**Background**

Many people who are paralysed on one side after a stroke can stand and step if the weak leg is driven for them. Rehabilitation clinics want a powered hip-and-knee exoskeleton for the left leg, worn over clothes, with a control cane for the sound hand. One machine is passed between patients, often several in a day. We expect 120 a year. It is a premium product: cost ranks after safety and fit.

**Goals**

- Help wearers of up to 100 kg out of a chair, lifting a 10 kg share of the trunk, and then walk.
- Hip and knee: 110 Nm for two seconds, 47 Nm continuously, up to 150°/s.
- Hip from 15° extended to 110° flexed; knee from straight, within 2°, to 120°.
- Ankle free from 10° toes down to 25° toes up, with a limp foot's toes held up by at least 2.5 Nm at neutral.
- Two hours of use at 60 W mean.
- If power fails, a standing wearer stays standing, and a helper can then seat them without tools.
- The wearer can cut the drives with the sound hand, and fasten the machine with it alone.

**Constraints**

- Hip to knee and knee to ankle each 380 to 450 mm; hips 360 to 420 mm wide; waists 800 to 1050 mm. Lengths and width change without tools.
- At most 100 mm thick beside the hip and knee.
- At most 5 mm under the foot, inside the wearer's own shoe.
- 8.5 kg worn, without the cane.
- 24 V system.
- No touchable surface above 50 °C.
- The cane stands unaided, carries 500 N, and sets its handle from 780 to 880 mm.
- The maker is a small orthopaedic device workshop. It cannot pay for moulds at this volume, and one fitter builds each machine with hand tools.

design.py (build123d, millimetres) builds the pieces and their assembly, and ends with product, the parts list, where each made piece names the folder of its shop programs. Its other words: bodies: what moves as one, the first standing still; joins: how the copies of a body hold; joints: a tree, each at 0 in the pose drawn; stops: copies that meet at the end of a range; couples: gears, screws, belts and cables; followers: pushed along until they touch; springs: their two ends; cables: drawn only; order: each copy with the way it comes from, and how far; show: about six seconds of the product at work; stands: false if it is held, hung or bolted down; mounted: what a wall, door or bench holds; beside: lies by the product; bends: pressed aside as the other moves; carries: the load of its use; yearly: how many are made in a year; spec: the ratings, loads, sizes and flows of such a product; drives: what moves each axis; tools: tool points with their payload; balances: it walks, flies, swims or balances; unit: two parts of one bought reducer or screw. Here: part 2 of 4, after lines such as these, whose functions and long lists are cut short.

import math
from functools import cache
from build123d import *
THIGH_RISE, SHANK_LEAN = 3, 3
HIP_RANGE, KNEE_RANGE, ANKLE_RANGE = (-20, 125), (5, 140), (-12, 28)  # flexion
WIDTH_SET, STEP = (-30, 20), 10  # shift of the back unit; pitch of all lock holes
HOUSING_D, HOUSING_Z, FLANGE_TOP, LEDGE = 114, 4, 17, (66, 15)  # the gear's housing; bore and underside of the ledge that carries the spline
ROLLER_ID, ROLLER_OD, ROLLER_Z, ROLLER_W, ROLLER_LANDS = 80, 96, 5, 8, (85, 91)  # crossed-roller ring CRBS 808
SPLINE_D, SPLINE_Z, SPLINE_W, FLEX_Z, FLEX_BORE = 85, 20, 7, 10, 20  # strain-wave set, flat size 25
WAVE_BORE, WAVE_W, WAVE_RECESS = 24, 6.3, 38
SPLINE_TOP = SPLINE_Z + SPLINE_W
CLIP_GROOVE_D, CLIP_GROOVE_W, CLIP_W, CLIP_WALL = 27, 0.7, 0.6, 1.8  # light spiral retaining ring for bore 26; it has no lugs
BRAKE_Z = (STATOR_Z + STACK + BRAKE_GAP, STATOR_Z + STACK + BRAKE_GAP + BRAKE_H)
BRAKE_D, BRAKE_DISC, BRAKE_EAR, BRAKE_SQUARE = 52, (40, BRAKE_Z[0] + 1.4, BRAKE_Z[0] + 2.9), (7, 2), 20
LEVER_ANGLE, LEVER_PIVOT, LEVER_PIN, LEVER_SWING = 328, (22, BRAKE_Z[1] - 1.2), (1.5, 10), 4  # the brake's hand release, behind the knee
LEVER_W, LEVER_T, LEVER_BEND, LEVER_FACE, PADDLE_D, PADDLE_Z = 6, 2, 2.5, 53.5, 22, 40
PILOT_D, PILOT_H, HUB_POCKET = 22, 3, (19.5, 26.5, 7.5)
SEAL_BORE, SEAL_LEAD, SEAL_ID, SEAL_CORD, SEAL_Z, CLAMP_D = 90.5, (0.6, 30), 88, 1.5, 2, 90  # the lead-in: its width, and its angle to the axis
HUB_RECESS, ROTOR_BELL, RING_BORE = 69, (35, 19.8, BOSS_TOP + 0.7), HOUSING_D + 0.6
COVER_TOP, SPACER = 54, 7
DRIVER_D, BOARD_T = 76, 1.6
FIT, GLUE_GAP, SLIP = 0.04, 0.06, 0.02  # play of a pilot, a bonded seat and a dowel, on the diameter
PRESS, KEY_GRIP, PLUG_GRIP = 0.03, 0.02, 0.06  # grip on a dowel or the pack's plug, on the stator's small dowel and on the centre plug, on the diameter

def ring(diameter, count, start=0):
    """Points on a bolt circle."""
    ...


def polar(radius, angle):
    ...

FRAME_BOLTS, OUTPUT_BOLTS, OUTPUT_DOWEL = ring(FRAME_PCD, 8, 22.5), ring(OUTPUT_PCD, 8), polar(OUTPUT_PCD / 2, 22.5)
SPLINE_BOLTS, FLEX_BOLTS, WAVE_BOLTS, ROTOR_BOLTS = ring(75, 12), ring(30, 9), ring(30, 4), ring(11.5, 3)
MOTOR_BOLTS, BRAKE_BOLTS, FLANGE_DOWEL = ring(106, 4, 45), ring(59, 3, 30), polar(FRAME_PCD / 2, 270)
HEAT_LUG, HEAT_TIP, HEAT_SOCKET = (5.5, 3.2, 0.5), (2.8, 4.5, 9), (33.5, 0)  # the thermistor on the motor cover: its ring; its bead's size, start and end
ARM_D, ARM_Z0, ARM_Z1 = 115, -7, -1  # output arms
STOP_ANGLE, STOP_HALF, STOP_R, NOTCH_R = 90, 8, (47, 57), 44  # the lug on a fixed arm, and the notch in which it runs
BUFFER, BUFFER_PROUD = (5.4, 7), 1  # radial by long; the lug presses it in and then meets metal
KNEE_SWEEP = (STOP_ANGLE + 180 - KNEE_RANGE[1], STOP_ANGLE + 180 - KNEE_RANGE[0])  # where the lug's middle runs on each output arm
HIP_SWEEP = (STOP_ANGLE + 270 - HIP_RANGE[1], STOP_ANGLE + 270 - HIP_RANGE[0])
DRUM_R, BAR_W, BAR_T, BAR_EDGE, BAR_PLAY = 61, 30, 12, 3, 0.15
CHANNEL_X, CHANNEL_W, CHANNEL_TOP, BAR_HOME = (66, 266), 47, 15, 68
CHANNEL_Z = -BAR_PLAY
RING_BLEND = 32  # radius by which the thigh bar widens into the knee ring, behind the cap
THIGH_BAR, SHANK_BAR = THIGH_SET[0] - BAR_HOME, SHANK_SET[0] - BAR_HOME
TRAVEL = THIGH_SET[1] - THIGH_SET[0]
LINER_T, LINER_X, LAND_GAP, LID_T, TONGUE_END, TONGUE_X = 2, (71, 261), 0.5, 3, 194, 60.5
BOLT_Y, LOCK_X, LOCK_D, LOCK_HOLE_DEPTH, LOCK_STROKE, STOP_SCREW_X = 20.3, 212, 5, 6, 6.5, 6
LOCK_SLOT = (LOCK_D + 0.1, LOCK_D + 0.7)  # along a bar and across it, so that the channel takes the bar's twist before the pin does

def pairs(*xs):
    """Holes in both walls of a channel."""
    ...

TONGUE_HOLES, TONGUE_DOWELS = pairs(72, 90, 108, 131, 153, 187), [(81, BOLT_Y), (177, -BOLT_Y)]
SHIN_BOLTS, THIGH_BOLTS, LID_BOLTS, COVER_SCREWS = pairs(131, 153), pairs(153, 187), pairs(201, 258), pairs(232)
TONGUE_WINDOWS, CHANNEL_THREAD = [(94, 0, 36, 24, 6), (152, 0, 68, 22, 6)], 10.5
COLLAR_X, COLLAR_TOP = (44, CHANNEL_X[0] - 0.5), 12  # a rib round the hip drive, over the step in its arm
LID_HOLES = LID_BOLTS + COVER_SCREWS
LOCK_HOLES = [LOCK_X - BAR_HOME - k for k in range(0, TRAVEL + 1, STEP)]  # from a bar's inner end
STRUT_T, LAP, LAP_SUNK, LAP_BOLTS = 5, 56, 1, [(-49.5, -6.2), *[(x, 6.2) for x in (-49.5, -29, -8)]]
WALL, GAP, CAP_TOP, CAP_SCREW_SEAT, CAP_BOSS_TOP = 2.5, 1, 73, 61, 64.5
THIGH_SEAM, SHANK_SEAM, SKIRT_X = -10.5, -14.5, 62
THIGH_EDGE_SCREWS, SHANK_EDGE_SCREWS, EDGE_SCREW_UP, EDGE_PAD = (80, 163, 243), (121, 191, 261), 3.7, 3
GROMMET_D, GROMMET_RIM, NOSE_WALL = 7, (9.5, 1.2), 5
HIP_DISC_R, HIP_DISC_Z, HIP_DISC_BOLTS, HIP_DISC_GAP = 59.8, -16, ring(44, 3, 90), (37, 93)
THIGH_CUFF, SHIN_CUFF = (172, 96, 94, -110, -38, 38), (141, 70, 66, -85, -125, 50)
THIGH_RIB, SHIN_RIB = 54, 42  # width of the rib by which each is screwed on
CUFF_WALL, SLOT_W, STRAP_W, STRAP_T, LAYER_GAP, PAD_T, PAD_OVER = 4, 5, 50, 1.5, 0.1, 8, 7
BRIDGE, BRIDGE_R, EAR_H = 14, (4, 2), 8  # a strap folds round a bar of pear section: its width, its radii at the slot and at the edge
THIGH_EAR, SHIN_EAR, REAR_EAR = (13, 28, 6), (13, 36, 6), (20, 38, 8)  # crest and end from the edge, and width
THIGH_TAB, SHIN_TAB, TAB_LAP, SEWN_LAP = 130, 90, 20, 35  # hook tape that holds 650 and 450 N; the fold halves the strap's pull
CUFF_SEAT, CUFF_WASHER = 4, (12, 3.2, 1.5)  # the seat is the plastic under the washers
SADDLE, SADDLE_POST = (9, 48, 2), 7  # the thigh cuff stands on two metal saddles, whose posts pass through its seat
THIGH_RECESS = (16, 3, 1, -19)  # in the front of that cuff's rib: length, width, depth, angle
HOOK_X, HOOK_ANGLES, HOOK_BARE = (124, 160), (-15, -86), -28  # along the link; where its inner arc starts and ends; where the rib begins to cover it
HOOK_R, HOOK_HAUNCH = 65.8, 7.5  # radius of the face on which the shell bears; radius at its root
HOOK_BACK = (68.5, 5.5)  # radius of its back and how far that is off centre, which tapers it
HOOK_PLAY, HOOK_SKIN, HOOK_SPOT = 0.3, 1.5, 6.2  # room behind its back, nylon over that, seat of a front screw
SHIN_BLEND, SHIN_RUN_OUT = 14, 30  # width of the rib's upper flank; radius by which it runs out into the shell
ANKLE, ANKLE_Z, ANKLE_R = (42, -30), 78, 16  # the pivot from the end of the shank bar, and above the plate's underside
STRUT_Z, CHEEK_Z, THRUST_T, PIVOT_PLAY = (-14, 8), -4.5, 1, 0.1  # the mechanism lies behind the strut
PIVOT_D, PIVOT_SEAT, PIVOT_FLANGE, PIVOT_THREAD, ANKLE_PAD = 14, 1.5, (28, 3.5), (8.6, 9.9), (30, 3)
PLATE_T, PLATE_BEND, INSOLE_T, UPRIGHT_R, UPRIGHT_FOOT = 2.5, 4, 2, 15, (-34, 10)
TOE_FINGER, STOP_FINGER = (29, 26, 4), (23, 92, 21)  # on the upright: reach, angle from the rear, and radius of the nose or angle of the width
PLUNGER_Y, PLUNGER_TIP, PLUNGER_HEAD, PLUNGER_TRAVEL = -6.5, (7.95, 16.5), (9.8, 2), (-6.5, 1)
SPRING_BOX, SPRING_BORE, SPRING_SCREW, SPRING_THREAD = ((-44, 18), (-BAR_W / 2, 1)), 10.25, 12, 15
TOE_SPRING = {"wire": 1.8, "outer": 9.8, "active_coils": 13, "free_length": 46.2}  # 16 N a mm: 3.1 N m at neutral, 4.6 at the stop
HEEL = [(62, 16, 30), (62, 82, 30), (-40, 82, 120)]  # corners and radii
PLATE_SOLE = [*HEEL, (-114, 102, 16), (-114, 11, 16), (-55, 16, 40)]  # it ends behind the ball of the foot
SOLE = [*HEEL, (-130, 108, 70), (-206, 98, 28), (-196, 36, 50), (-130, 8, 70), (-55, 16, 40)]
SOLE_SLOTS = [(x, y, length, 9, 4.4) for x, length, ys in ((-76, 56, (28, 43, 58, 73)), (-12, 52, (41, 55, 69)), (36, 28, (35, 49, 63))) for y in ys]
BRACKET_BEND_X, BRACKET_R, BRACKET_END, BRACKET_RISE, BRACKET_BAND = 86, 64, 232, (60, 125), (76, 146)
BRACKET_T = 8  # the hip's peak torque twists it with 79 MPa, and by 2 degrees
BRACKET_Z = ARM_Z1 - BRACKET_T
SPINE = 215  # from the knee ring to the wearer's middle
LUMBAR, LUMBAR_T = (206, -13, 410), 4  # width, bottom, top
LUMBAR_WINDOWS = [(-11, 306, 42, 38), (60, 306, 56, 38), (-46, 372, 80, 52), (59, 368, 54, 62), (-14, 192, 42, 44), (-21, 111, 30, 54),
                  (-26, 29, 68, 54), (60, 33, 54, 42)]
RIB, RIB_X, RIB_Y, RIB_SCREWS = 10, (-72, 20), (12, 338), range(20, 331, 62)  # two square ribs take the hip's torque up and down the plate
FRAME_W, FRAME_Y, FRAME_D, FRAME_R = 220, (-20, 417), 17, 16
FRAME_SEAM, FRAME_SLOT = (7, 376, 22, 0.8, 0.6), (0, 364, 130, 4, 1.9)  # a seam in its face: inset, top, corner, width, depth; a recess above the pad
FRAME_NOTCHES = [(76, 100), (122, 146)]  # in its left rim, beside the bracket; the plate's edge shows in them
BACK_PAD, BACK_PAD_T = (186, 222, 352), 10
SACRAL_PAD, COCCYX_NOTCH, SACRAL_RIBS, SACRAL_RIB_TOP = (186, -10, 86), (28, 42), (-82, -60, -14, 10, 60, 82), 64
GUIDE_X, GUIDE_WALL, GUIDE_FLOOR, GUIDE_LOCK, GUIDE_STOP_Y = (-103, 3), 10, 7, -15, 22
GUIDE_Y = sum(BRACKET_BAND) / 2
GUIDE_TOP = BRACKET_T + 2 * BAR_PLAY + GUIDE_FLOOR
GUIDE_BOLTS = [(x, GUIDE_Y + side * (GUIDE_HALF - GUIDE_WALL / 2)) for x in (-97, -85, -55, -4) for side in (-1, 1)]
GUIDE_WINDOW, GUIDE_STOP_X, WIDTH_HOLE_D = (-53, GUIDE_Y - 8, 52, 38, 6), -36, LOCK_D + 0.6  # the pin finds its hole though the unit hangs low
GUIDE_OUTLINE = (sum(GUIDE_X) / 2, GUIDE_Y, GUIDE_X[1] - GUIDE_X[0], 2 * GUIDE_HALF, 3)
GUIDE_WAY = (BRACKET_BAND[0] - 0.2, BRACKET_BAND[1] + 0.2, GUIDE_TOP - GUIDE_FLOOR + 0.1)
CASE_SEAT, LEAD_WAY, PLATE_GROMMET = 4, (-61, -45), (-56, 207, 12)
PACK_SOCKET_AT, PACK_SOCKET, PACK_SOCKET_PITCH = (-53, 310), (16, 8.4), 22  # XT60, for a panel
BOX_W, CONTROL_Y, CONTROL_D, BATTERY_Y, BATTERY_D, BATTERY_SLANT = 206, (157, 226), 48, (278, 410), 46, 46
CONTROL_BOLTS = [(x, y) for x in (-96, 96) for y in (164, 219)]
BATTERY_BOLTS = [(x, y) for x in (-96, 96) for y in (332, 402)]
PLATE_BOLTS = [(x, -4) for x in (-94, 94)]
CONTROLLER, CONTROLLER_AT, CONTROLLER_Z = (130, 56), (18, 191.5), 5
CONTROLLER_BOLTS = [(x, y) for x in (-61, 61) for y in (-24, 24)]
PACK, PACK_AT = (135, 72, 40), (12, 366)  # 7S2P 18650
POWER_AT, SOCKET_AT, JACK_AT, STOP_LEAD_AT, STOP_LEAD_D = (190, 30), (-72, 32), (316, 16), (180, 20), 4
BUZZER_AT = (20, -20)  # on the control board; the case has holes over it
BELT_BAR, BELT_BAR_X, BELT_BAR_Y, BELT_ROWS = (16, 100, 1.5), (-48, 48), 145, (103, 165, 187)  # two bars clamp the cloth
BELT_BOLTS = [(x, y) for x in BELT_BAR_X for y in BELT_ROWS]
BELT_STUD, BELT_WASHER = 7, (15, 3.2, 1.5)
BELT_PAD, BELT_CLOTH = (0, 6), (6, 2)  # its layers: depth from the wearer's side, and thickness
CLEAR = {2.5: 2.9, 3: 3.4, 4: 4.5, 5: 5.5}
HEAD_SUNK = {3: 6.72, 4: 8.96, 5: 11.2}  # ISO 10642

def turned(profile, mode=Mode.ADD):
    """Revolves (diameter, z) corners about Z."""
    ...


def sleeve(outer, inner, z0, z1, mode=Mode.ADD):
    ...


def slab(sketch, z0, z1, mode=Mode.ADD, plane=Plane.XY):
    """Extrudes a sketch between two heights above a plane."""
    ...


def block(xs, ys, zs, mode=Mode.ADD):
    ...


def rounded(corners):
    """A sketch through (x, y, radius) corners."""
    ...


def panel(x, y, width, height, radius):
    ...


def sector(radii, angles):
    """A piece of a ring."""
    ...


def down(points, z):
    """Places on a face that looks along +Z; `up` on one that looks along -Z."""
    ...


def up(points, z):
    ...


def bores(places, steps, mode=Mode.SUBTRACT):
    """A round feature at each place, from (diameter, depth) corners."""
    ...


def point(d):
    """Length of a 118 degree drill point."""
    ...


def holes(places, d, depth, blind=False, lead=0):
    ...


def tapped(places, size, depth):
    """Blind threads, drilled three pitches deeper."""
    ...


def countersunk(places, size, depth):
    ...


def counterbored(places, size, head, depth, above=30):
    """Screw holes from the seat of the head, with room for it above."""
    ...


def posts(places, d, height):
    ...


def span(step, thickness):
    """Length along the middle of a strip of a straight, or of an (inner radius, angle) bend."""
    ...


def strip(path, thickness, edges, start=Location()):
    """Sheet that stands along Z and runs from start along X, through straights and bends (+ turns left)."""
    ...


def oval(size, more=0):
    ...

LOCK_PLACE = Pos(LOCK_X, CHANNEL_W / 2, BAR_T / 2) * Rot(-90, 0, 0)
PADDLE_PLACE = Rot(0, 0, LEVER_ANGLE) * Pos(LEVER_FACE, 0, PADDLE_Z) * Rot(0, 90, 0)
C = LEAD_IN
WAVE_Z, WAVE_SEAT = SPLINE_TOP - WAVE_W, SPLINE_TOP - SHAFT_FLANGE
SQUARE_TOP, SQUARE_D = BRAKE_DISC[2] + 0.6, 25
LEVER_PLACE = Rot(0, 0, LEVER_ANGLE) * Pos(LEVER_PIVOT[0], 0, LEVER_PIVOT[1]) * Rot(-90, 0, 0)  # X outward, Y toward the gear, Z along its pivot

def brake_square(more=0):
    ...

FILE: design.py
@cache
def make_brake():
    """Springs clamp its disc until the coil is fed or the lever is pressed. Its stray field is axial at the encoder."""
    (low, top), (width, thick) = BRAKE_Z, BRAKE_EAR
    with BuildPart() as brake:
        sleeve(BRAKE_D, SQUARE_D + 1, low, top)
        sleeve(BRAKE_DISC[0] + 2, 0, BRAKE_DISC[1] - 0.1, BRAKE_DISC[2] + 0.1, Mode.SUBTRACT)
        with BuildSketch() as ears:
            for x, y in BRAKE_BOLTS:
                with Locations((0.92 * x, 0.92 * y)):
                    SlotOverall(width + 4.7, width, math.degrees(math.atan2(y, x)))
        slab(ears.sketch, COVER_TOP, COVER_TOP + thick)
        holes(down(BRAKE_BOLTS, COVER_TOP + thick), CLEAR[2.5], thick)
        with Locations(LEVER_PLACE):
            Box(10, LEVER_T + 1.2, LEVER_W + 0.2, mode=Mode.SUBTRACT)
            Cylinder((LEVER_PIN[0] + FIT) / 2, LEVER_PIN[1] + 0.2, mode=Mode.SUBTRACT)
    return brake.part


@cache
def make_brake_lever():
    """Its cam lifts the armature while a finger presses the paddle with about 20 N; let go, the brake's springs return it and the knee is held again."""
    reach, drop = LEVER_FACE - LEVER_T - LEVER_BEND - LEVER_PIVOT[0], LEVER_PIVOT[1] - LEVER_T / 2 - LEVER_BEND - PADDLE_Z
    with BuildPart() as lever:
        strip([reach + 4, (LEVER_BEND, 90), drop], LEVER_T, even(LEVER_W), LEVER_PLACE * Pos(-4, 0))
        posts([PADDLE_PLACE], PADDLE_D, LEVER_T)
        with Locations(LEVER_PLACE):
            Cylinder(LEVER_PIN[0] / 2, LEVER_PIN[1])
    return lever.part


@cache
def make_cover_thermistor():
    (outer, inner, thick), (size, start, end) = HEAT_LUG, HEAT_TIP
    with BuildPart() as sensor:
        sleeve(outer, inner, 0, thick)
        block((inner / 2 + 0.2, start), (-size / 2, size / 2), (0, thick))
        slab(panel(0, size / 2, size, size, 0.4), start, end, plane=Plane.YZ)
    return sensor.part


@cache
def make_brake_disc():
    with BuildPart() as disc:
        sleeve(BRAKE_DISC[0], 0, *BRAKE_DISC[1:])
        slab(brake_square(), *BRAKE_DISC[1:], Mode.SUBTRACT)
    return disc.part


@cache
def make_circular_spline():
    with BuildPart() as spline:
        sleeve(SPLINE_D, 63.2, SPLINE_Z, SPLINE_TOP)
        holes(up(SPLINE_BOLTS, SPLINE_Z), CLEAR[3], SPLINE_W)
    return spline.part


@cache
def make_flexspline():
    with BuildPart() as cup:
        turned([(FLEX_BORE, FLEX_Z), (40, FLEX_Z), (40, FLEX_Z + 1), (62.4, FLEX_Z + 1), (62.4, SPLINE_Z), (63, SPLINE_Z), (63, SPLINE_TOP - 0.3),
                (61.2, SPLINE_TOP - 0.3), (61.2, FLEX_Z + 1.6), (40, FLEX_Z + 1.6), (40, FLEX_Z + 3), (FLEX_BORE, FLEX_Z + 3)])
        holes(up(FLEX_BOLTS, FLEX_Z), CLEAR[4], 3)
    return cup.part


@cache
def make_wave_generator():
    with BuildPart() as plug:
        sleeve(61.1, WAVE_BORE, WAVE_Z, SPLINE_TOP)
        sleeve(WAVE_RECESS, 0, WAVE_SEAT, SPLINE_TOP, Mode.SUBTRACT)
        for z in (WAVE_Z, SPLINE_TOP - 1.5):  # its flexible bearing
            sleeve(58, 48, z, z + 1.5, Mode.SUBTRACT)
        holes(up(WAVE_BOLTS, WAVE_Z), CLEAR[3], WAVE_W)
    return plug.part


@cache
def make_ring(outer, inner, height):
    """Bearing rings, magnets, spacers, bushes and plain tubes."""
    with BuildPart() as piece:
        sleeve(outer, inner, 0, height)
    return piece.part


@cache
def make_circlip():
    with BuildPart() as clip:
        sleeve(CLIP_GROOVE_D - 0.05, CLIP_GROOVE_D - 2 * CLIP_WALL, 0, CLIP_W)
        block((0, 20), (-2, 2), (0, CLIP_W), Mode.SUBTRACT)
    return clip.part


@cache
def make_output_seal():
    with BuildPart() as seal:
        Torus((SEAL_ID + SEAL_CORD) / 2, SEAL_CORD / 2)
    return seal.part


# ================================================================ Arms, channels and bars

def stop_lug():
    return sector(STOP_R, (STOP_ANGLE - STOP_HALF, STOP_ANGLE + STOP_HALF))


def fixed_flange():
    """Spigot, dowel and screws by which an arm takes a drive and clamps its output bearing, and the lug that ends the joint's range"""
    turned([(SEAL_BORE, HOUSING_Z), (ROLLER_OD - FIT, HOUSING_Z), (ROLLER_OD - FIT, ROLLER_Z, C), (SEAL_BORE, ROLLER_Z)])
    width, angle = SEAL_LEAD  # the seal comes in from the drive's side
    bores(down([(0, 0)], ROLLER_Z), [(SEAL_BORE + 2 * width, 0), (SEAL_BORE, width / math.tan(math.radians(angle))), (SEAL_BORE, ROLLER_Z)])
    countersunk(up(FRAME_BOLTS, 0), 4, HOUSING_Z)
    holes(down([FLANGE_DOWEL], HOUSING_Z), 4 + SLIP, HOUSING_Z, lead=C)
    slab(stop_lug(), ARM_Z0, 0)


def buffer_places(sweep):
    """The middle of each end face of a notch, with Y pointing into the metal."""
    return [Rot(0, 0, angle + side * STOP_HALF) * Pos(sum(STOP_R) / 2, 0) * Rot(0, 0, 90 - 90 * side) for angle, side in zip(sweep, (-1, 1))]


def buffer_outline(more=0):
    """A buffer, or with more its pocket."""
    width, length = BUFFER[0] + more, BUFFER[1] - BUFFER_PROUD
    with BuildSketch() as outline:
        with Locations((0, length - width / 2)):
            Circle(width / 2)
            Rectangle(width, BUFFER[1] - width / 2, align=(Align.CENTER, Align.MAX))
    return outline.sketch


def stop_notch(sweep):
    """The notch in an output arm's disc, with a buffer's pocket in each end."""
    with BuildSketch() as notch:
        add(sector((NOTCH_R, ARM_D / 2 + 2), (sweep[0] - STOP_HALF, sweep[1] + STOP_HALF)))
        fillet(notch.vertices().sort_by_distance((0, 0, 0))[:2], 2.7)
        add([place * buffer_outline(0.1) for place in buffer_places(sweep)])
    return notch.sketch


def output_holes(thickness):
    holes(down([(0, 0)], ARM_Z1), PILOT_D, thickness, lead=C)
    holes(down(OUTPUT_BOLTS, ARM_Z1), CLEAR[4], thickness)
    holes(down([OUTPUT_DOWEL], ARM_Z1), 4 + SLIP, thickness, lead=C)


def arm_blank(end=TONGUE_END):
    """A disc that narrows to a tongue slightly wider than the channel."""
    half = CHANNEL_W / 2 + 1
    with BuildSketch() as outline:
        Circle(ARM_D / 2)
        add(rounded([(*polar(ARM_D / 2, 52), 0), (0, 0, 0), (*polar(ARM_D / 2, -52), 0), (72, -half - 1, 20), (96, -half, 20), (end, -half, 2),
                     (end, half, 2), (96, half, 20), (72, half + 1, 20)]))
    return outline.sketch


COVER_NOTCHES = [(THIGH_EDGE_SCREWS[1], side * (CHANNEL_W / 2 + 2), 11, 15, 3.2) for side in (-1, 1)]  # in the hip arm, for the cover's tabs


def tongue_screws(cuff_bolts):
    """The tongue's own screws; with those of the cuff, twelve hold 160 N m by friction."""
    return [at for at in TONGUE_HOLES if at not in cuff_bolts]


def tongue_holes(cuff_bolts):
    countersunk(up(tongue_screws(cuff_bolts), ARM_Z0), 3, 7)
    holes(up(cuff_bolts, ARM_Z0), CLEAR[3], 7)
    holes(down(TONGUE_DOWELS, CHANNEL_Z), 3 + SLIP, 7, lead=C)
    for window in TONGUE_WINDOWS:
        slab(panel(*window), ARM_Z0, 0, Mode.SUBTRACT)


def hip_collar():
    with BuildSketch() as collar:
        add(arm_blank())
        with Locations((sum(COLLAR_X) / 2, 0)):
            Rectangle(COLLAR_X[1] - COLLAR_X[0], ARM_D, mode=Mode.INTERSECT)
        Circle(RING_BORE / 2, mode=Mode.SUBTRACT)
    return collar.sketch


@cache
def make_hip_arm():
    """Joins the hip drive's housing to the thigh channel"""
    with BuildPart() as arm:
        slab(arm_blank(), ARM_Z0, HOUSING_Z)
        block((-70, TONGUE_X), (-70, 70), (ARM_Z0, 0), Mode.SUBTRACT)
        block((COLLAR_X[1], TONGUE_END), (-70, 70), (CHANNEL_Z, HOUSING_Z), Mode.SUBTRACT)
        slab(hip_collar(), HOUSING_Z, COLLAR_TOP)
        fixed_flange()
        tongue_holes(THIGH_BOLTS)
        for notch in COVER_NOTCHES:
            slab(panel(*notch), ARM_Z0, 0, Mode.SUBTRACT)
    return arm.part


@cache
def make_shank_arm():
    """Joins the knee drive's output to the shank channel"""
    with BuildPart() as arm:
        slab(arm_blank(), ARM_Z0, CHANNEL_Z)
        block((-70, CHANNEL_X[0] - 2), (-70, 70), (ARM_Z1, 0), Mode.SUBTRACT)
        slab(stop_notch(KNEE_SWEEP), ARM_Z0, 0, Mode.SUBTRACT)
        output_holes(ARM_Z1 - ARM_Z0)
        tongue_holes(SHIN_BOLTS)
    return arm.part


@cache
def make_stop_buffer():
    with BuildPart() as buffer:
        slab(buffer_outline(), ARM_Z0, ARM_Z1)
    return buffer.part


STOP_SLOT = (BAR_HOME + STOP_SCREW_X + TRAVEL / 2, 0, TRAVEL + 5.5, 6, 2.7)
LINER_POCKET = (sum(LINER_X) / 2, 0, LINER_X[1] - LINER_X[0] + 4, BAR_W + 2 * (BAR_PLAY + LINER_T), 2.2)
CHANNEL_WINDOW = (225, 0, 56, 16, 6)


@cache
def make_channel():
    """Guides a bar between two liners"""
    with BuildPart() as channel:
        block(CHANNEL_X, (-CHANNEL_W / 2, CHANNEL_W / 2), (CHANNEL_Z, CHANNEL_TOP))
        chamfer(channel.edges().filter_by(Axis.X).group_by(Axis.Z)[-1], 1)
        block(CHANNEL_X, (-BAR_W / 2 - LAND_GAP, BAR_W / 2 + LAND_GAP), (CHANNEL_Z, BAR_T + BAR_PLAY), Mode.SUBTRACT)
        slab(panel(*LINER_POCKET), CHANNEL_Z, BAR_T + BAR_PLAY, Mode.SUBTRACT)
        slab(panel(*STOP_SLOT), BAR_T, CHANNEL_TOP, Mode.SUBTRACT)
        slab(panel(*CHANNEL_WINDOW), BAR_T, CHANNEL_TOP, Mode.SUBTRACT)
        tapped(up(TONGUE_HOLES + LID_HOLES, CHANNEL_Z), 3, CHANNEL_THREAD)
        holes(up(TONGUE_DOWELS, CHANNEL_Z), 3 - PRESS, 8, blind=True, lead=C)
        holes([LOCK_PLACE], 8, (CHANNEL_W - LINER_POCKET[3]) / 2 + 0.1)
    return channel.part


@cache
def make_channel_lid():
    with BuildPart() as lid:
        slab(panel((TONGUE_END + 0.5 + CHANNEL_X[1]) / 2, 0, CHANNEL_X[1] - TONGUE_END - 0.5, CHANNEL_W, 2), 0, LID_T)
        holes(down(LID_HOLES, LID_T), CLEAR[3], LID_T)
        slab(panel(218, 0, 32, 18, 6), 0, LID_T, Mode.SUBTRACT)
    return lid.part


@cache
def make_liner():
    with BuildPart() as liner:
        block(LINER_X, (-BAR_T / 2, BAR_T / 2), (0, LINER_T))
        holes(down([(LOCK_X, 0)], LINER_T), 7, LINER_T)
    return liner.part


ROUND_PILOT = 2  # radius of the round-over cutter's pilot
THIGH_BAR_END = Pos(THIGH_BAR, 0) * Rot(0, 0, 180)


def rounded_edges(place, run):
    """The four long edges of a bar, rounded from its inner end over run, where the cutter leaves them."""
    r, pilot = BAR_EDGE, ROUND_PILOT
    with BuildSketch(Plane.YZ) as side:
        with BuildLine():
            Polyline((pilot, -r), (0, -r), (0, 1), (pilot + r, 1), (pilot + r, 0))
            RadiusArc((pilot + r, 0), (pilot, -r), -r)
        make_face()
    with BuildPart() as cutter:
        revolve(side.sketch, Axis.Z)
        extrude(side.sketch, run + 10, dir=(-1, 0, 0))
        mirror(about=Plane.XZ)
    with Locations(*[place * Pos(0, 0, BAR_T / 2) * Rot(turn, 0, 0) * Pos(run, side * (BAR_W / 2 + pilot), BAR_T / 2)
                     for turn in (0, 180) for side in (-1, 1)]):
        add(cutter.part, mode=Mode.SUBTRACT)


def lock_slot(x):
    """Seen on the bar's edge: X along the bar, Y across its thickness."""
    with BuildSketch() as slot:
        with Locations((x, BAR_T / 2)):
            SlotOverall(LOCK_SLOT[1], LOCK_SLOT[0], 90)
    return slot.sketch


def lock_holes(place):
    """The row of slots for the lock and the thread of the stop screw"""
    for x in LOCK_HOLES:
        slab(lock_slot(x), -BAR_W / 2, LOCK_HOLE_DEPTH - BAR_W / 2, Mode.SUBTRACT, Plane(place * Plane.XZ.location))
    holes([place * Pos(STOP_SCREW_X, 0, BAR_T)], 3, BAR_T)


def thigh_bar_outline():
    with BuildSketch() as outline:
        Circle(DRUM_R)
        with Locations((THIGH_BAR / 2, 0)):
            Rectangle(THIGH_BAR, BAR_W)
        fillet(outline.vertices().group_by(Axis.X)[-1], 2)
        fillet([v for v in outline.vertices() if 0 < v.X < DRUM_R and abs(v.Y) > 1], RING_BLEND)
    return outline.sketch


THIGH_ROUND_RUN, BAR_GROOVE = THIGH_BAR - 84, (14, 7)  # the groove lightens a bar from the wearer's side
THIGH_GROOVE = ((THIGH_BAR + 70 - 16) / 2, 0, THIGH_BAR - 70 - 16, BAR_GROOVE[0], 6)
SHANK_GROOVE = ((16 - SHANK_BAR - LAP - 6) / 2, 0, SHANK_BAR - LAP - 22, BAR_GROOVE[0], 6)
STRUT_TANG, LAP_THREAD = 22, (5.3, 6.1)
TANG_POCKET = (-LAP / 2 + 4, 0, LAP + 8, STRUT_TANG + 0.4, 3.2)


@cache
def make_thigh_bar():
    """The bare thigh bar and the grey knee ring are one piece."""
    with BuildPart() as bar:
        slab(thigh_bar_outline(), 0, BAR_T)
        sleeve(RING_BORE, 0, HOUSING_Z, BAR_T, Mode.SUBTRACT)
        turned([(HOUSING_D, BAR_T), (RING_BORE + 2 * C, BAR_T), (HOUSING_D, BAR_T - C - 0.3)], Mode.SUBTRACT)
        fixed_flange()
        rounded_edges(THIGH_BAR_END, THIGH_ROUND_RUN)
        lock_holes(THIGH_BAR_END)
        slab(panel(*THIGH_GROOVE), 0, BAR_GROOVE[1], Mode.SUBTRACT)
    return bar.part


@cache
def make_shank_bar():
    """Its origin is its lower end."""
    inner = Pos(-SHANK_BAR, 0)
    with BuildPart() as bar:
        slab(panel(-SHANK_BAR / 2, 0, SHANK_BAR, BAR_W, 1), 0, BAR_T)
        rounded_edges(inner, SHANK_BAR + 10)
        lock_holes(inner)
        slab(panel(*TANG_POCKET), 0, STRUT_T, Mode.SUBTRACT)  # takes the strut's tang
        slab(panel(*SHANK_GROOVE), 0, BAR_GROOVE[1], Mode.SUBTRACT)
        bores(up(LAP_BOLTS, STRUT_T), [(3, 0), (3, LAP_THREAD[0]), (2.5, LAP_THREAD[0]), (2.5, LAP_THREAD[1])])
    return bar.part


# ================================================================ Ankle and foot

STRUT_TOP, TANG_ROOT = 1, 1.6  # the shoulder below the bar's end, and its corners
STRUT = [(-LAP + 0.5, -STRUT_TANG / 2, 3.5), (STRUT_TOP, -STRUT_TANG / 2, TANG_ROOT), (STRUT_TOP, -BAR_W / 2, 0), (27, -45, 30), (ANKLE[0], ANKLE[1] - ANKLE_R, 0),
         (ANKLE[0] + 8, ANKLE[1] + 8, 0), (20, BAR_W / 2, 20), (STRUT_TOP, BAR_W / 2, 0), (STRUT_TOP, STRUT_TANG / 2, TANG_ROOT), (-LAP + 0.5, STRUT_TANG / 2, 3.5)]
ANKLE_PLACE = Pos(*ANKLE) * Rot(0, 0, 90 - SHANK_LEAN)  # X to the rear and Y up, as worn
ANKLE_TURN = (ANKLE_RANGE[0] - SHANK_LEAN, ANKLE_RANGE[1] - SHANK_LEAN)
UPRIGHT_Z = CHEEK_Z - THRUST_T - PIVOT_PLAY - PLATE_T
PIVOT_BACK = UPRIGHT_Z - PIVOT_PLAY - PIVOT_FLANGE[1]
TOE_EDGE = TOE_FINGER[1] + math.degrees(math.asin(TOE_FINGER[2] / TOE_FINGER[0]))  # the toe finger's upper edge
PLUNGER_FACE = ANKLE[0] - polar(TOE_FINGER[0], TOE_FINGER[1] - SHANK_LEAN)[1] - TOE_FINGER[2]
SPRING_AXIS = Pos(0, PLUNGER_Y, UPRIGHT_Z + PLATE_T / 2) * Rot(0, -90, 0)  # Z up the bar, from its end
SPRING_Z = (sum((PLUNGER_TIP[1], PLUNGER_HEAD[1])) - PLUNGER_FACE, -SPRING_BOX[0][0] - SPRING_SCREW)
SPRING_DEPTH = -SPRING_BOX[0][0] + PLUNGER_FACE + PLUNGER_TRAVEL[1] - PLUNGER_TIP[1] - point(SPRING_BORE - PLUNGER_HEAD[0])
GUIDE_BORE, GUIDE_DEPTH = PLUNGER_TIP[0] + 0.15, 72.5  # the play leaves room for the plunger to move in hardening


def strut_outline():
    with BuildSketch() as outline:
        add(rounded(STRUT))
        with Locations(ANKLE):
            Circle(ANKLE_R)
        fillet(outline.vertices().sort_by_distance((ANKLE[0] + 2, ANKLE[1] + ANKLE_R, 0))[0], 20)
    return outline.sketch


def spring_box():
    """The toe spring's housing, and the wedge that stands between the upright's two fingers and stops them."""
    (top, mouth), (front, rear) = SPRING_BOX
    toe, stop = TOE_EDGE - ANKLE_RANGE[0], STOP_FINGER[1] - ANKLE_RANGE[1]
    wedge = [(ANKLE[0] - y, ANKLE[1] + x) for x, y in (polar(r, a) for r, a in ((26, toe), (UPRIGHT_R + 0.6, toe), (UPRIGHT_R + 0.6, stop), (27, stop)))]
    return rounded([(top, front, 1), (top, rear, 1), (mouth, rear, 1), (mouth, wedge[0][1], 2.7), *[(*at, 0) for at in wedge], (4, front, 6)])


def below_shoulder(sketch):
    return sketch & panel(STRUT_TOP + 40, 0, 80, 140, 1)


def strut_cheek():
    """What lies behind the plane of the bar's inner face: the strut below its shoulder, and the spring's housing."""
    with BuildSketch() as cheek:
        add([below_shoulder(strut_outline()), spring_box()])
        for y in SPRING_BOX[1]:
            fillet(cheek.vertices().sort_by_distance((STRUT_TOP, y, 0))[0], 2.7)
    return cheek.sketch


@cache
def make_ankle_strut():
    top = SPRING_BOX[0][0]
    with BuildPart() as strut:
        slab(strut_outline(), 0, STRUT_T)
        slab(below_shoulder(strut_cheek()), CHEEK_Z, STRUT_Z[1])
        slab(strut_cheek(), CHEEK_Z, -0.2)
        slab(strut_cheek() & strut_outline(), -0.2, 0)
        slab(spring_box(), STRUT_Z[0], CHEEK_Z)
        holes(up(LAP_BOLTS, 0), CLEAR[3], STRUT_T, lead=(HEAD_SUNK[3] - CLEAR[3]) / 2 + LAP_SUNK)
        holes(up([ANKLE], CHEEK_Z), PIVOT_D, PIVOT_SEAT)
        bores(up([ANKLE], CHEEK_Z + PIVOT_SEAT), [(5, 0), (5, PIVOT_THREAD[0]), (4.2, PIVOT_THREAD[0]), (4.2, PIVOT_THREAD[1])])
        holes([SPRING_AXIS * Pos(0, 0, -top)], SPRING_SCREW, SPRING_THREAD)
        holes([SPRING_AXIS * Pos(0, 0, -top)], SPRING_BORE, SPRING_DEPTH, blind=True)
        holes([SPRING_AXIS * Pos(0, 0, -top)], GUIDE_BORE, GUIDE_DEPTH, blind=True)
    return strut.part


def upright_outline():
    """The footplate's upright about the pivot, down to its bend. The toe spring bears on its rear finger."""
    (reach, angle, nose), (length, edge, width) = TOE_FINGER, STOP_FINGER
    foot, tip, tangent = PLATE_T + PLATE_BEND - ANKLE_Z, polar(reach, angle), polar(math.sqrt(reach ** 2 - nose ** 2), TOE_EDGE)
    with BuildSketch() as upright:
        Circle(UPRIGHT_R)
        with Locations(tip):
            Circle(nose)
        add(rounded([(0, 0, 0), (-UPRIGHT_R, 0, 0), (-20, -34, 80), (UPRIGHT_FOOT[0], foot + 8, 12), (UPRIGHT_FOOT[0], foot, 0), (UPRIGHT_FOOT[1], foot, 0),
                     (8, -26, 40), (UPRIGHT_R + 1, -2, 8), (*[a + b for a, b in zip(tip, polar(nose, -52))], 0), (*tangent, 0)]))
        add(rounded([(0, 0, 0), (*polar(length, edge), 0.5), (*polar(length, edge + width), 2), (-UPRIGHT_R, 0, 0)]))
    return upright.sketch


def sole_outline():
    """Seen from above, with the origin under the pivot and Y toward the wearer."""
    return rounded(PLATE_SOLE) - [panel(*slot) for slot in SOLE_SLOTS]


SOLE_EDGE = -UPRIGHT_Z + PLATE_BEND  # where the bend ends
UPRIGHT = Plane((0, 0, ANKLE_Z), x_dir=(1, 0, 0), z_dir=(0, -1, 0))


@cache
def make_footplate():
    """Hardened, so that its thin upright springs with the foot's roll. Only that enters the shoe beside the foot"""
    with BuildPart() as plate:
        slab(sole_outline(), 0, PLATE_T)
        block(UPRIGHT_FOOT, (SOLE_EDGE, HEEL[0][1] + 2), (0, PLATE_T))
        strip([(PLATE_BEND, -90)], PLATE_T, [(0, *UPRIGHT_FOOT), (1, *UPRIGHT_FOOT)],
              Plane((0, SOLE_EDGE, PLATE_T / 2), x_dir=(0, -1, 0), z_dir=(1, 0, 0)).location)
        slab(upright_outline(), UPRIGHT_Z, UPRIGHT_Z + PLATE_T, plane=UPRIGHT)
        holes([UPRIGHT.location * Pos(0, 0, CHEEK_Z)], PIVOT_D, 5)
    return plate.part


@cache
def make_insole():
    with BuildPart() as insole:
        slab(rounded(SOLE), 0, INSOLE_T)
    return insole.part


PIVOT = [(CLEAR[5], CHEEK_Z + PIVOT_SEAT), (PIVOT_D - 0.15, CHEEK_Z + PIVOT_SEAT, C), (PIVOT_D - 0.15, PIVOT_BACK + PIVOT_FLANGE[1]),
         (PIVOT_FLANGE[0], PIVOT_BACK + PIVOT_FLANGE[1]), (PIVOT_FLANGE[0], PIVOT_BACK, C), (HEAD_SUNK[5], PIVOT_BACK),
         (CLEAR[5], PIVOT_BACK + (HEAD_SUNK[5] - CLEAR[5]) / 2)]
PLUNGER_PROFILE = [(0, 0), (PLUNGER_TIP[0], 0, 0.3), (PLUNGER_TIP[0], PLUNGER_TIP[1] - point(PLUNGER_HEAD[0] - PLUNGER_TIP[0])), (PLUNGER_HEAD[0], PLUNGER_TIP[1]),
                   (PLUNGER_HEAD[0], PLUNGER_TIP[1] + PLUNGER_HEAD[1], 0.3), (0, PLUNGER_TIP[1] + PLUNGER_HEAD[1])]


@cache
def make_ankle_pivot():
    """The hard upright turns on it, between its flange and a thrust washer"""
    with BuildPart() as pivot:
        turned(PIVOT)
    return pivot.part


@cache
def make_toe_plunger():
    """Its head keeps the toe spring preloaded, and lets the ankle go free beyond 5 degrees"""
    with BuildPart() as plunger:
        turned(PLUNGER_PROFILE)
    return plunger.part


@cache
def make_toe_spring():
    """Lifts the toes of a dropped foot"""
    with BuildPart() as spring:
        sleeve(TOE_SPRING["outer"], TOE_SPRING["outer"] - 2 * TOE_SPRING["wire"], 0, SPRING_Z[1] - SPRING_Z[0])
    return spring.part


@cache
def make_ankle_pad():
    """Lies between the pivot and the ankle"""
    with BuildPart() as pad:
        sleeve(ANKLE_PAD[0], 0, 0, ANKLE_PAD[1])
    return pad.part


# ================================================================ Cuffs, pads and straps

def round_limb(cuff, radius, angle):
    """A place on a circle round the limb: X along the circle toward the rear, Y toward the limb's middle, Z along the link."""
    x, _, _, centre, _, _ = cuff
    out, side = polar(1, angle)
    return Plane((x, radius * side, centre + radius * out), x_dir=(0, out, -side), z_dir=(-1, 0, 0)).location


FOLD_LEAD, FOLD_R = 2, BRIDGE_R[0] + LAYER_GAP
LAYER = STRAP_T + LAYER_GAP


def strap_radius(cuff):
    """The middle of a strap's main run, which passes between the pad and the bridges."""
    return cuff[2] - CUFF_WALL + LAYER_GAP + STRAP_T / 2


def fold_angle(cuff):
    """How far inside a cuff's edge its strap leaves the limb."""
    return math.degrees((BRIDGE - BRIDGE_R[0] - FOLD_LEAD) / strap_radius(cuff))


def bridge_section(cuff, side):
    """Two rounds and their tangents, from where the strap leaves the limb."""
    radius, (big, small) = strap_radius(cuff), BRIDGE_R
    back = BRIDGE - big - small - FOLD_LEAD
    a, b = Vector(side * FOLD_LEAD, -FOLD_R - STRAP_T / 2), Vector(-side * back, back ** 2 / 2 / radius - small - STRAP_T / 2 - 2 * LAYER_GAP)
    heading, spread = math.degrees(math.atan2((b - a).Y, (b - a).X)), math.degrees(math.acos((big - small) / (b - a).length))
    with BuildSketch() as section:
        for centre, r in ((a, big), (b, small)):
            with Locations(centre):
                Circle(r)
        Polygon(*[centre + polar(r, heading + k * spread) for centre, r, k in ((a, big, -1), (b, small, -1), (b, small, 1), (a, big, 1))], align=None)
    return section.sketch

def cuff_body(cuff, seat, bolts, rib_width, corner, front_ear):
    """A curved shell on a rib. At each edge the strap goes round a bridge between two ears."""
    x, length, radius, centre, front, rear = cuff
    middle, slot = radius - CUFF_WALL / 2, STRAP_W / 2 + 1
    with BuildPart() as part:
        strip([(radius - CUFF_WALL, rear - front)], CUFF_WALL, [(0, -length / 2, length / 2), (1, -length / 2, length / 2)], round_limb(cuff, middle, front))
        fillet([e for e in part.edges() if abs(e.length - CUFF_WALL) < 0.01], corner)
        fillet([e for e in part.edges() if abs(e.length - CUFF_WALL) > 0.01], 1.2)
        with BuildPart(mode=Mode.PRIVATE) as saddle:
            with BuildSketch(Plane.YZ.offset(x)) as rib:
                Polygon((27, seat), (-27, seat), *[(r * polar(1, a)[1], centre + r * polar(1, a)[0]) for r, a in ((middle - 1, -26), (0, 0), (middle - 1, 28))],
                        align=None)
            extrude(rib.sketch, rib_width / 2, both=True)
            fillet([e for e in saddle.edges().filter_by(Axis.X, reverse=True) if e.center().Y < -27], 2)
            with Locations((x, 0, centre)):
                Cylinder(middle, length, rotation=(0, 90, 0), mode=Mode.SUBTRACT)
        add(saddle.part)
        for angle, side, (crest, reach, width) in ((front, 1, front_ear), (rear, -1, REAR_EAR)):
            ear = rounded([(side * 0.5, -1, 0), (side * 0.5, -EAR_H + 2, 1.5), (side * crest, -EAR_H - 1, 6),
                           *[(side * s, s ** 2 / 2 / middle, 0) for s in (reach, reach / 2)]])
            for z in (-1, 1):
                slab(ear, z * (slot - 0.5), z * (slot - 0.5 + width), plane=Plane(round_limb(cuff, middle, angle)))
            end = round_limb(cuff, middle, angle + side * math.degrees((BRIDGE + SLOT_W) / middle)) * Rot(90, 0, 0)
            slab(panel(-side * 15, 0, 30, 2 * slot, 2), -12, 12, Mode.SUBTRACT, Plane(end))
            slab(bridge_section(cuff, side), -slot - 1, slot + 1, plane=Plane(round_limb(cuff, strap_radius(cuff), angle + side * fold_angle(cuff))))
        bores(up(bolts, seat - CUFF_SEAT), [(CUFF_WASHER[0] + 0.6, -14), (CUFF_WASHER[0] + 0.6, 0), (SADDLE_POST + 0.3, 0), (SADDLE_POST + 0.3, CUFF_SEAT)])
    return part.part


THIGH_SEAT, SHIN_SEAT = THIGH_SEAM - WALL, SHANK_SEAM - WALL
SADDLE_BOLTS, SHIN_FRONT_BOLTS, SHIN_REAR_BOLTS = pairs(0), SHIN_BOLTS[::2], SHIN_BOLTS[1::2]
ACROSS_LINK = Plane.YZ  # the frame of the shin's saddle: X to the rear, Y outward, Z along the link
HOOK_CENTRE = (0, SHIN_CUFF[3] + HOOK_BACK[1])  # of its back


@cache
def make_thigh_cuff():
    length, width, depth, angle = THIGH_RECESS
    with BuildPart() as shell:
        add(cuff_body(THIGH_CUFF, THIGH_SEAT, THIGH_BOLTS, THIGH_RIB, 12, THIGH_EAR))
        slab(oval((width, length)), 2 - depth, 10, Mode.SUBTRACT, Plane(round_limb(THIGH_CUFF, THIGH_CUFF[2], angle) * Rot(90, 0, 0)))
    return shell.part


def hook_outline(more=0):
    """The shin's saddle seen along the link: a block on the tongue, and a hook that tapers round the shell. With more, the room for it."""
    (start, end), inner, middle, half = HOOK_ANGLES, HOOK_R, Vector(0, SHIN_CUFF[3]), SADDLE[1] / 2 + more
    root = middle + polar(inner, 90 - start)
    heel = root.X - (SHIN_SEAT - root.Y) / math.tan(math.radians(start))
    with BuildSketch() as outline:
        add(Pos(middle) * sector((inner, 2 * inner), (90 - start, 90 - end + math.degrees(more / inner))))
        with Locations(HOOK_CENTRE):
            Circle(HOOK_BACK[0] + more, mode=Mode.INTERSECT)
        Polygon((half, ARM_Z0), (-half, ARM_Z0), (-half, root.Y), (root.X, root.Y), (heel, SHIN_SEAT), (half, SHIN_SEAT), align=None)
        fillet(outline.vertices().sort_by_distance((-half, SHIN_SEAT, 0))[0], HOOK_HAUNCH - more)
        fillet(outline.vertices().sort_by_distance((heel, SHIN_SEAT, 0))[0], 30)
    return outline.sketch


def shin_rib():
    """The raised rib that sheathes the hook. It rises from the shell in a blend and runs out into it at the front."""
    x, length, radius, centre, _, _ = SHIN_CUFF
    (start, end), deep = HOOK_ANGLES, 10
    with BuildLine(ACROSS_LINK) as crest:
        arc = CenterArc(HOOK_CENTRE, HOOK_BACK[0] + HOOK_PLAY + HOOK_SKIN, 90 - start, start - end + 5)
        JernArc(arc @ 1, arc % 1, SHIN_RUN_OUT, 40)
    with BuildPart() as rib:
        with BuildSketch(Plane(crest.wire() @ 0, x_dir=(1, 0, 0), z_dir=crest.wire() % 0)):
            add(rounded([(HOOK_X[0] - 1 - SHIN_BLEND, -deep, 0), (HOOK_X[1] + 3, -deep, 0), (HOOK_X[1] + 3, 0, 1), (HOOK_X[0] - 1, 0, 8)]))
        sweep(path=crest.wire())
        split(bisect_by=Plane.XY.offset(SHIN_SEAT), keep=Keep.BOTTOM)
        with Locations((x, 0, centre)):
            Cylinder(radius - CUFF_WALL / 4, length, rotation=(0, 90, 0), mode=Mode.SUBTRACT)
    return rib.part


@cache
def make_shin_cuff():
    """It slides onto its saddle's hook from the knee's side."""
    (x, length, radius, centre, _, _), first = SHIN_CUFF, HOOK_X[0] - HOOK_PLAY
    with BuildPart() as shell:
        add([cuff_body(SHIN_CUFF, SHIN_SEAT, SHIN_REAR_BOLTS, SHIN_RIB, 3, SHIN_EAR), shin_rib()])
        slab(hook_outline(HOOK_PLAY), first, x + length, Mode.SUBTRACT, ACROSS_LINK)
        slab(Pos(0, centre) * sector((radius + 1, 2 * radius), (90 - HOOK_ANGLES[0], 90 - HOOK_BARE)), first, x + length, Mode.SUBTRACT, ACROSS_LINK)
        holes(down(SHIN_FRONT_BOLTS, SHIN_SEAT), HOOK_SPOT, 14)
    return shell.part


@cache
def make_thigh_saddle():
    """Stands on the arm's tongue and reaches through the cover, so that the cuff's screws clamp metal only"""
    with BuildPart() as saddle:
        slab(panel(0, 0, *SADDLE), THIGH_SEAT, ARM_Z0)
        posts(down(SADDLE_BOLTS, THIGH_SEAT), SADDLE_POST, CUFF_SEAT)
        holes(down(SADDLE_BOLTS, ARM_Z0), CLEAR[3], ARM_Z0 - THIGH_SEAT + CUFF_SEAT)
    return saddle.part


@cache
def make_shin_saddle():
    """Stands on the arm's tongue and takes the shin's forward push: 780 N at the knee's peak torque bends its hook with 150 MPa."""
    own = lambda places: [ACROSS_LINK.location.inverse() * place for place in places]
    with BuildPart() as saddle:
        slab(hook_outline(), *HOOK_X)
        holes(own(down(SHIN_BOLTS, ARM_Z0)), CLEAR[3], 20)
        holes(own(down(SHIN_FRONT_BOLTS, SHIN_SEAT - CUFF_SEAT)), HOOK_SPOT, 5)
    return saddle.part


def pad_strip(cuff):
    """Path, thickness, edges and start of the foam in a cuff."""
    _, length, radius, _, front, rear = cuff
    inner, half = radius - CUFF_WALL - PAD_T, length / 2 + PAD_OVER
    over = math.degrees(PAD_OVER / radius)
    path = [(inner, rear - front + 2 * over)]
    run = span(path[0], PAD_T)
    ends = [(0, 16), (2, 8), (8, 2), (16, 0)]
    edges = [(s, cut - half, half - cut) for s, cut in ends] + [(run - s, cut - half, half - cut) for s, cut in ends[::-1]]
    return path, PAD_T, edges, round_limb(cuff, inner + PAD_T / 2, front - over)


def fold_back(radius, lead, inner, layers=1):
    """Webbing that runs at radius goes straight on, round a bar, and taut back onto itself. Gives those steps, and how far back it lands, in degrees."""
    bend = inner + STRAP_T / 2
    reach, ahead = math.hypot(lead, radius + bend), math.atan2(lead, radius + bend)
    turn = math.acos((radius + layers * LAYER - bend) / reach)
    back = math.degrees(turn - ahead)
    return [lead, (inner, 180 + back), reach * math.sin(turn)], back


def lap(radius, length):
    """The step of a length of webbing whose middle lies at radius."""
    return radius - STRAP_T / 2, math.degrees(length / radius)


def even(width):
    return [(0, -width / 2, width / 2), (1, -width / 2, width / 2)]


def tab_start(cuff):
    """The angle at which a strap's free end lands on its hook tape."""
    return cuff[4] + fold_angle(cuff) - fold_back(strap_radius(cuff), FOLD_LEAD, FOLD_R, 2)[1]


def strap_strip(cuff):
    """Webbing with a loop face, round the far side of the limb. Its rear end is sewn back on itself; its front end is drawn tight and carries the tab."""
    radius, (front, rear) = strap_radius(cuff), cuff[4:]
    free, tail = fold_back(radius, FOLD_LEAD, FOLD_R, 2)[0], lap(radius + 2 * LAYER, TAB_LAP)
    run = (radius - STRAP_T / 2, -(360 - rear + front + 2 * fold_angle(cuff)))
    path = [tail, *free[::-1], run, *fold_back(radius, FOLD_LEAD, FOLD_R)[0], lap(radius + LAYER, SEWN_LAP)]
    return path, STRAP_T, even(STRAP_W), round_limb(cuff, radius + 2 * LAYER, tab_start(cuff) - tail[1])


def soft(path, thickness, edges, start):
    with BuildPart() as piece:
        strip(path, thickness, edges, start)
    return piece.part


@cache
def make_thigh_pad():
    return soft(*pad_strip(THIGH_CUFF))


@cache
def make_shin_pad():
    return soft(*pad_strip(SHIN_CUFF))


@cache
def make_thigh_strap():
    return soft(*strap_strip(THIGH_CUFF))


@cache
def make_shin_strap():
    return soft(*strap_strip(SHIN_CUFF))


def tab_strip(cuff, length):
    """Hook tape, sewn under the strap's free end; it grips anywhere on the strap's own run."""
    radius = strap_radius(cuff) + LAYER
    step = lap(radius, length)
    return [step], STRAP_T, even(STRAP_W), round_limb(cuff, radius, tab_start(cuff) - step[1])


@cache
def make_strap_tab():
    return soft(*tab_strip(THIGH_CUFF, THIGH_TAB))


@cache
def make_shin_tab():
    return soft(*tab_strip(SHIN_CUFF, SHIN_TAB))


# ================================================================ Pelvic bracket and back unit

BRACKET_FACE = BRACKET_BEND_X + BRACKET_R  # the face that slides on the lumbar plate
BRACKET_LEG = (BRACKET_Z - BRACKET_R, -BRACKET_END)
WIDTH_HOLES = [-(SPINE + GUIDE_LOCK + shift) for shift in range(WIDTH_SET[0], WIDTH_SET[1] + 1, STEP)]
WIDTH_STOP = -(SPINE + GUIDE_STOP_X + sum(WIDTH_SET) / 2)


def bracket_side():
    """Its front edge keeps a finger's gap of 25 mm to the thigh shell at full flexion."""
    with BuildSketch() as side:
        Circle(HOUSING_D / 2)
        add(rounded([(0, 0, 0), (*polar(HOUSING_D / 2, 38), 0), (62, 52, 20), (BRACKET_BEND_X, BRACKET_RISE[0], 0), (BRACKET_BEND_X, BRACKET_RISE[1], 0),
                     (4, 91, 40), (*polar(HOUSING_D / 2, 91), 0)]))
        add(stop_notch(HIP_SWEEP), mode=Mode.SUBTRACT)
    return side.sketch


def bracket_strip():
    path = [(BRACKET_R, 90), BRACKET_LEG[0] - BRACKET_LEG[1]]
    bend = span(path[0], BRACKET_T)
    edges = [(0, *BRACKET_RISE), (bend, *BRACKET_BAND), (bend + path[1] - 2, *BRACKET_BAND), (bend + path[1], BRACKET_BAND[0] + 2, BRACKET_BAND[1] - 2)]
    return path, BRACKET_T, edges, Plane((BRACKET_BEND_X, 0, (BRACKET_Z + ARM_Z1) / 2), x_dir=(1, 0, 0), z_dir=(0, 1, 0)).location


def on_bracket(zs, y):
    return [Pos(BRACKET_FACE + BRACKET_T, y, z) * Rot(0, 90, 0) for z in zs]


@cache
def make_pelvic_bracket():
    with BuildPart() as bracket:
        slab(bracket_side(), BRACKET_Z, ARM_Z1)
        strip(*bracket_strip())
        output_holes(BRACKET_T)
        holes(down(HIP_DISC_BOLTS, ARM_Z1), 3, BRACKET_T)
        holes(on_bracket(WIDTH_HOLES, GUIDE_Y), WIDTH_HOLE_D, BRACKET_T)  # all lie beyond the guide's mouth, out of the twisted length
        holes(on_bracket([WIDTH_STOP], GUIDE_Y + GUIDE_STOP_Y), 3, BRACKET_T)
    return bracket.part


GUIDE_SLOT = (GUIDE_STOP_X, GUIDE_Y + GUIDE_STOP_Y, WIDTH_SET[1] - WIDTH_SET[0] + 5.5, 6.4, 2.7)


@cache
def make_bracket_guide():
    """The pelvic bracket slides between it and the lumbar plate"""
    with BuildPart() as guide:
        slab(panel(*GUIDE_OUTLINE), 0, GUIDE_TOP)
        block(GUIDE_X, GUIDE_WAY[:2], (0, GUIDE_WAY[2]), Mode.SUBTRACT)
        slab(panel(*GUIDE_SLOT), 0, GUIDE_TOP, Mode.SUBTRACT)
        slab(panel(*GUIDE_WINDOW), 0, GUIDE_TOP, Mode.SUBTRACT)
        holes(down(GUIDE_BOLTS, GUIDE_TOP), 4, GUIDE_TOP)
        holes(down([(GUIDE_LOCK, GUIDE_Y)], GUIDE_TOP), 8, GUIDE_FLOOR)
    return guide.part


BOARD_BOLTS = [(CONTROLLER_AT[0] + x, CONTROLLER_AT[1] + y) for x, y in CONTROLLER_BOLTS]
FRAME_INSERTS = CONTROL_BOLTS + BATTERY_BOLTS + PLATE_BOLTS
RIB_BOLTS = [(x, y) for x in RIB_X for y in RIB_SCREWS]
PACK_SOCKET_BOLTS = [(PACK_SOCKET_AT[0] + side * PACK_SOCKET_PITCH / 2, PACK_SOCKET_AT[1]) for side in (-1, 1)]


def lumbar_outline(more=0):
    return panel(0, (LUMBAR[1] + LUMBAR[2]) / 2, LUMBAR[0] + 2 * more, LUMBAR[2] - LUMBAR[1] + 2 * more, 4 + more)


def lumbar_blank():
    with BuildSketch() as blank:
        add(lumbar_outline())
        add([panel(*window, 6) for window in LUMBAR_WINDOWS], mode=Mode.SUBTRACT)
        add(panel(*PACK_SOCKET_AT, *[size + 0.4 for size in PACK_SOCKET], 0.5), mode=Mode.SUBTRACT)
        with Locations(PLATE_GROMMET[:2]):
            Circle(PLATE_GROMMET[2] / 2, mode=Mode.SUBTRACT)
    return blank.sketch


@cache
def make_lumbar_plate():
    """Carries the hip's torque from the bracket's guide to the belt and the back pad"""
    with BuildPart() as plate:
        slab(lumbar_blank(), -LUMBAR_T, 0)
        holes(down(FRAME_INSERTS, 0), CLEAR[3], LUMBAR_T)
        holes(down(GUIDE_BOLTS, 0), CLEAR[4], LUMBAR_T)
        holes(down(BOARD_BOLTS + BELT_BOLTS, 0), 3, LUMBAR_T)
        holes(down(PACK_SOCKET_BOLTS, 0), 2.5, LUMBAR_T)
        countersunk(down(RIB_BOLTS, 0), 3, LUMBAR_T)
    return plate.part


@cache
def make_lumbar_rib():
    """Bonded and screwed to the plate's front, inside the frame"""
    with BuildPart() as rib:
        block((-RIB / 2, RIB / 2), RIB_Y, (-RIB, 0))
        holes(down([(0, y) for y in RIB_SCREWS], 0), 3, RIB)
    return rib.part


@cache
def make_back_frame():
    """A white tray in front of the lumbar plate; the leads run inside it."""
    middle, height = sum(FRAME_Y) / 2, FRAME_Y[1] - FRAME_Y[0]
    with BuildPart() as frame:
        slab(panel(0, middle, FRAME_W, height, FRAME_R), -FRAME_D, -0.3)
        fillet(frame.faces().sort_by(Axis.Z)[0].edges(), 6)
        slab(panel(0, middle, FRAME_W - 11, height - 11, 8), 2 - FRAME_D, -LUMBAR_T, Mode.SUBTRACT)
        slab(lumbar_outline(0.4), -LUMBAR_T, 0, Mode.SUBTRACT)
        for ys in FRAME_NOTCHES:
            block((-FRAME_W / 2, -LUMBAR[0] / 2), ys, (-LUMBAR_T, 0), Mode.SUBTRACT)
        inset, top, corner, width, depth = FRAME_SEAM
        low = FRAME_Y[0] + inset
        outer, inner = (panel(0, (low + top) / 2, FRAME_W - 2 * (inset + d), top - low - 2 * d, corner - d) for d in (0, width))
        slab(outer - inner + panel(*FRAME_SLOT), -FRAME_D, depth - FRAME_D, Mode.SUBTRACT)
        for xs, end in (((-38, 38), FRAME_Y[1] - 3), (SACRAL_RIBS, SACRAL_RIB_TOP)):  # ribs that carry the pads' pressure to the plate
            for x in xs:
                block((x - 1, x + 1), (FRAME_Y[0] + 3, end), (1 - FRAME_D, -LUMBAR_T))
        for y in (236, 272):  # forks that keep the leads in line with the plate's grommet
            block((LEAD_WAY[0] - 4, LEAD_WAY[1] + 4), (y - 1, y + 1), (1 - FRAME_D, -LUMBAR_T))
            block(LEAD_WAY, (y - 1, y + 1), (-LUMBAR_T - 6, -LUMBAR_T), Mode.SUBTRACT)
        posts(down(FRAME_INSERTS, -LUMBAR_T), 10, FRAME_D - LUMBAR_T - 1)
        holes(down(FRAME_INSERTS, -LUMBAR_T), 4, 8)
        posts(up(BELT_BOLTS, -FRAME_D), 12, FRAME_D - LUMBAR_T)  # the belt hangs on their studs, and is screwed through them to the plate
        posts(down(BELT_BOLTS, -FRAME_D), BELT_STUD, BELT_CLOTH[1])
        holes(down(BELT_BOLTS, 0), CLEAR[3], FRAME_D + BELT_CLOTH[1])
    return frame.part


def back_case(profile, bolts):
    """A box that is open toward the lumbar plate, from its (y, z, radius) side profile."""
    side = Plane((0, 0, 0), x_dir=(0, 1, 0), z_dir=(1, 0, 0))
    (y0, _, _), (y1, _, _) = profile[0], profile[-1]
    with BuildSketch() as inside:
        add(rounded([(y0 - 5 * (profile[1][0] - y0) / profile[1][1], -5, 0), *profile[1:-1], (y1, -5, 0)]))
        offset(amount=-2)
    slab(rounded(profile), -BOX_W / 2, BOX_W / 2, plane=side)
    fillet([e for e in edges() if abs(abs(e.center().X) - BOX_W / 2) < 0.01 and e.center().Z > 1], 3.5)
    slab(inside.sketch, 2.3 - BOX_W / 2, BOX_W / 2 - 2.3, Mode.SUBTRACT, side)
    depth = max(corner[1] for corner in profile)
    posts(up(bolts, 0), 10.6, depth - 3.6)
    counterbored(down(bolts, CASE_SEAT), 3, 6.6, 6, depth)


POWER_PLACE = Pos(-BOX_W / 2, *POWER_AT) * Rot(0, -90, 0)
SOCKET_PLACE = Pos(SOCKET_AT[0], CONTROL_Y[0], SOCKET_AT[1]) * Rot(90, 0, 0)
STOP_LEAD_PLACE = Pos(BOX_W / 2, *STOP_LEAD_AT) * Rot(0, 90, 0)
JACK_PLACE = Pos(BOX_W / 2, *JACK_AT) * Rot(0, 90, 0)


@cache
def make_control_case():
    with BuildPart() as case:
        back_case([(CONTROL_Y[0], 0, 0), (CONTROL_Y[0], CONTROL_D, 6), (CONTROL_Y[1], CONTROL_D, 8), (CONTROL_Y[1], 0, 0)], CONTROL_BOLTS)
        holes([POWER_PLACE], 19.2, 3)
        holes([SOCKET_PLACE], 16.2, 3)
        holes([STOP_LEAD_PLACE], GROMMET_D, 3)
        holes([Pos(CONTROLLER_AT) * Pos(BUZZER_AT) * p for p in down([(0, 0), *ring(9, 6)], CONTROL_D)], 2, 3)
    return case.part


@cache
def make_battery_case():
    (x, y), (width, height, depth) = PACK_AT, PACK
    with BuildPart() as case:
        back_case([(BATTERY_Y[0], 0, 0), (BATTERY_Y[0] + BATTERY_SLANT, BATTERY_D, 10), (BATTERY_Y[1], BATTERY_D, 8), (BATTERY_Y[1], 0, 0)], BATTERY_BOLTS)
        for side in (-1, 1):  # the pack's cradle
            block((x + side * (width / 2 + 0.3), x + side * (width / 2 + 2.3)), (y - 22, y + 22), (14, BATTERY_D - 1))
            for k in (-1, 1):
                block((x + side * 40 - 8, x + side * 40 + 8), (y + k * (height / 2 + 0.3), y + k * (height / 2 + 2.3)), (14, BATTERY_D - 1.5))
        holes([JACK_PLACE], 8.2, 3)
    return case.part


@cache
def make_pack_cushion():
    with BuildPart() as cushion:
        slab(panel(0, 0, 34, 60, 5), 0, 6)
    return cushion.part


@cache
def make_battery():
    with BuildPart() as pack:
        slab(panel(0, 0, *PACK[:2], 8), 0, PACK[2])
        fillet(pack.edges().group_by(Axis.Z)[-1] + pack.edges().group_by(Axis.Z)[0], 3)
    return pack.part


def plain_board(size, bolts, hole):
    with BuildPart() as board:
        slab(panel(0, 0, *size, 2), 0, BOARD_T)
        holes(down(bolts, BOARD_T), hole, BOARD_T)
    return board.part


@cache
def make_control_board():
    return plain_board(CONTROLLER, CONTROLLER_BOLTS, 3.2)


def cushion_outline(width, y0, y1):
    return panel(0, (y0 + y1) / 2, width, y1 - y0, 14)


@cache
def make_back_pad():
    with BuildPart() as pad:
        slab(cushion_outline(*BACK_PAD), 0, BACK_PAD_T)
    return pad.part


@cache
def make_sacral_pad():
    """A notch between its two lobes keeps the pressure off the coccyx"""
    (width, height), bottom = COCCYX_NOTCH, SACRAL_PAD[1]
    with BuildPart() as pad:
        with BuildSketch() as outline:
            add(cushion_outline(*SACRAL_PAD))
            with Locations((0, bottom)):
                SlotOverall(2 * height, width, 90, mode=Mode.SUBTRACT)
            fillet(outline.vertices().sort_by_distance((0, bottom, 0))[:2], 10)
        extrude(amount=BACK_PAD_T)
    return pad.part


@cache
def make_belt_bar():
    with BuildPart() as bar:
        slab(panel(0, BELT_BAR_Y, *BELT_BAR[:2], 4), 0, BELT_BAR[2])
        holes(up([(0, y) for y in BELT_ROWS], 0), CLEAR[3], BELT_BAR[2])
    return bar.part
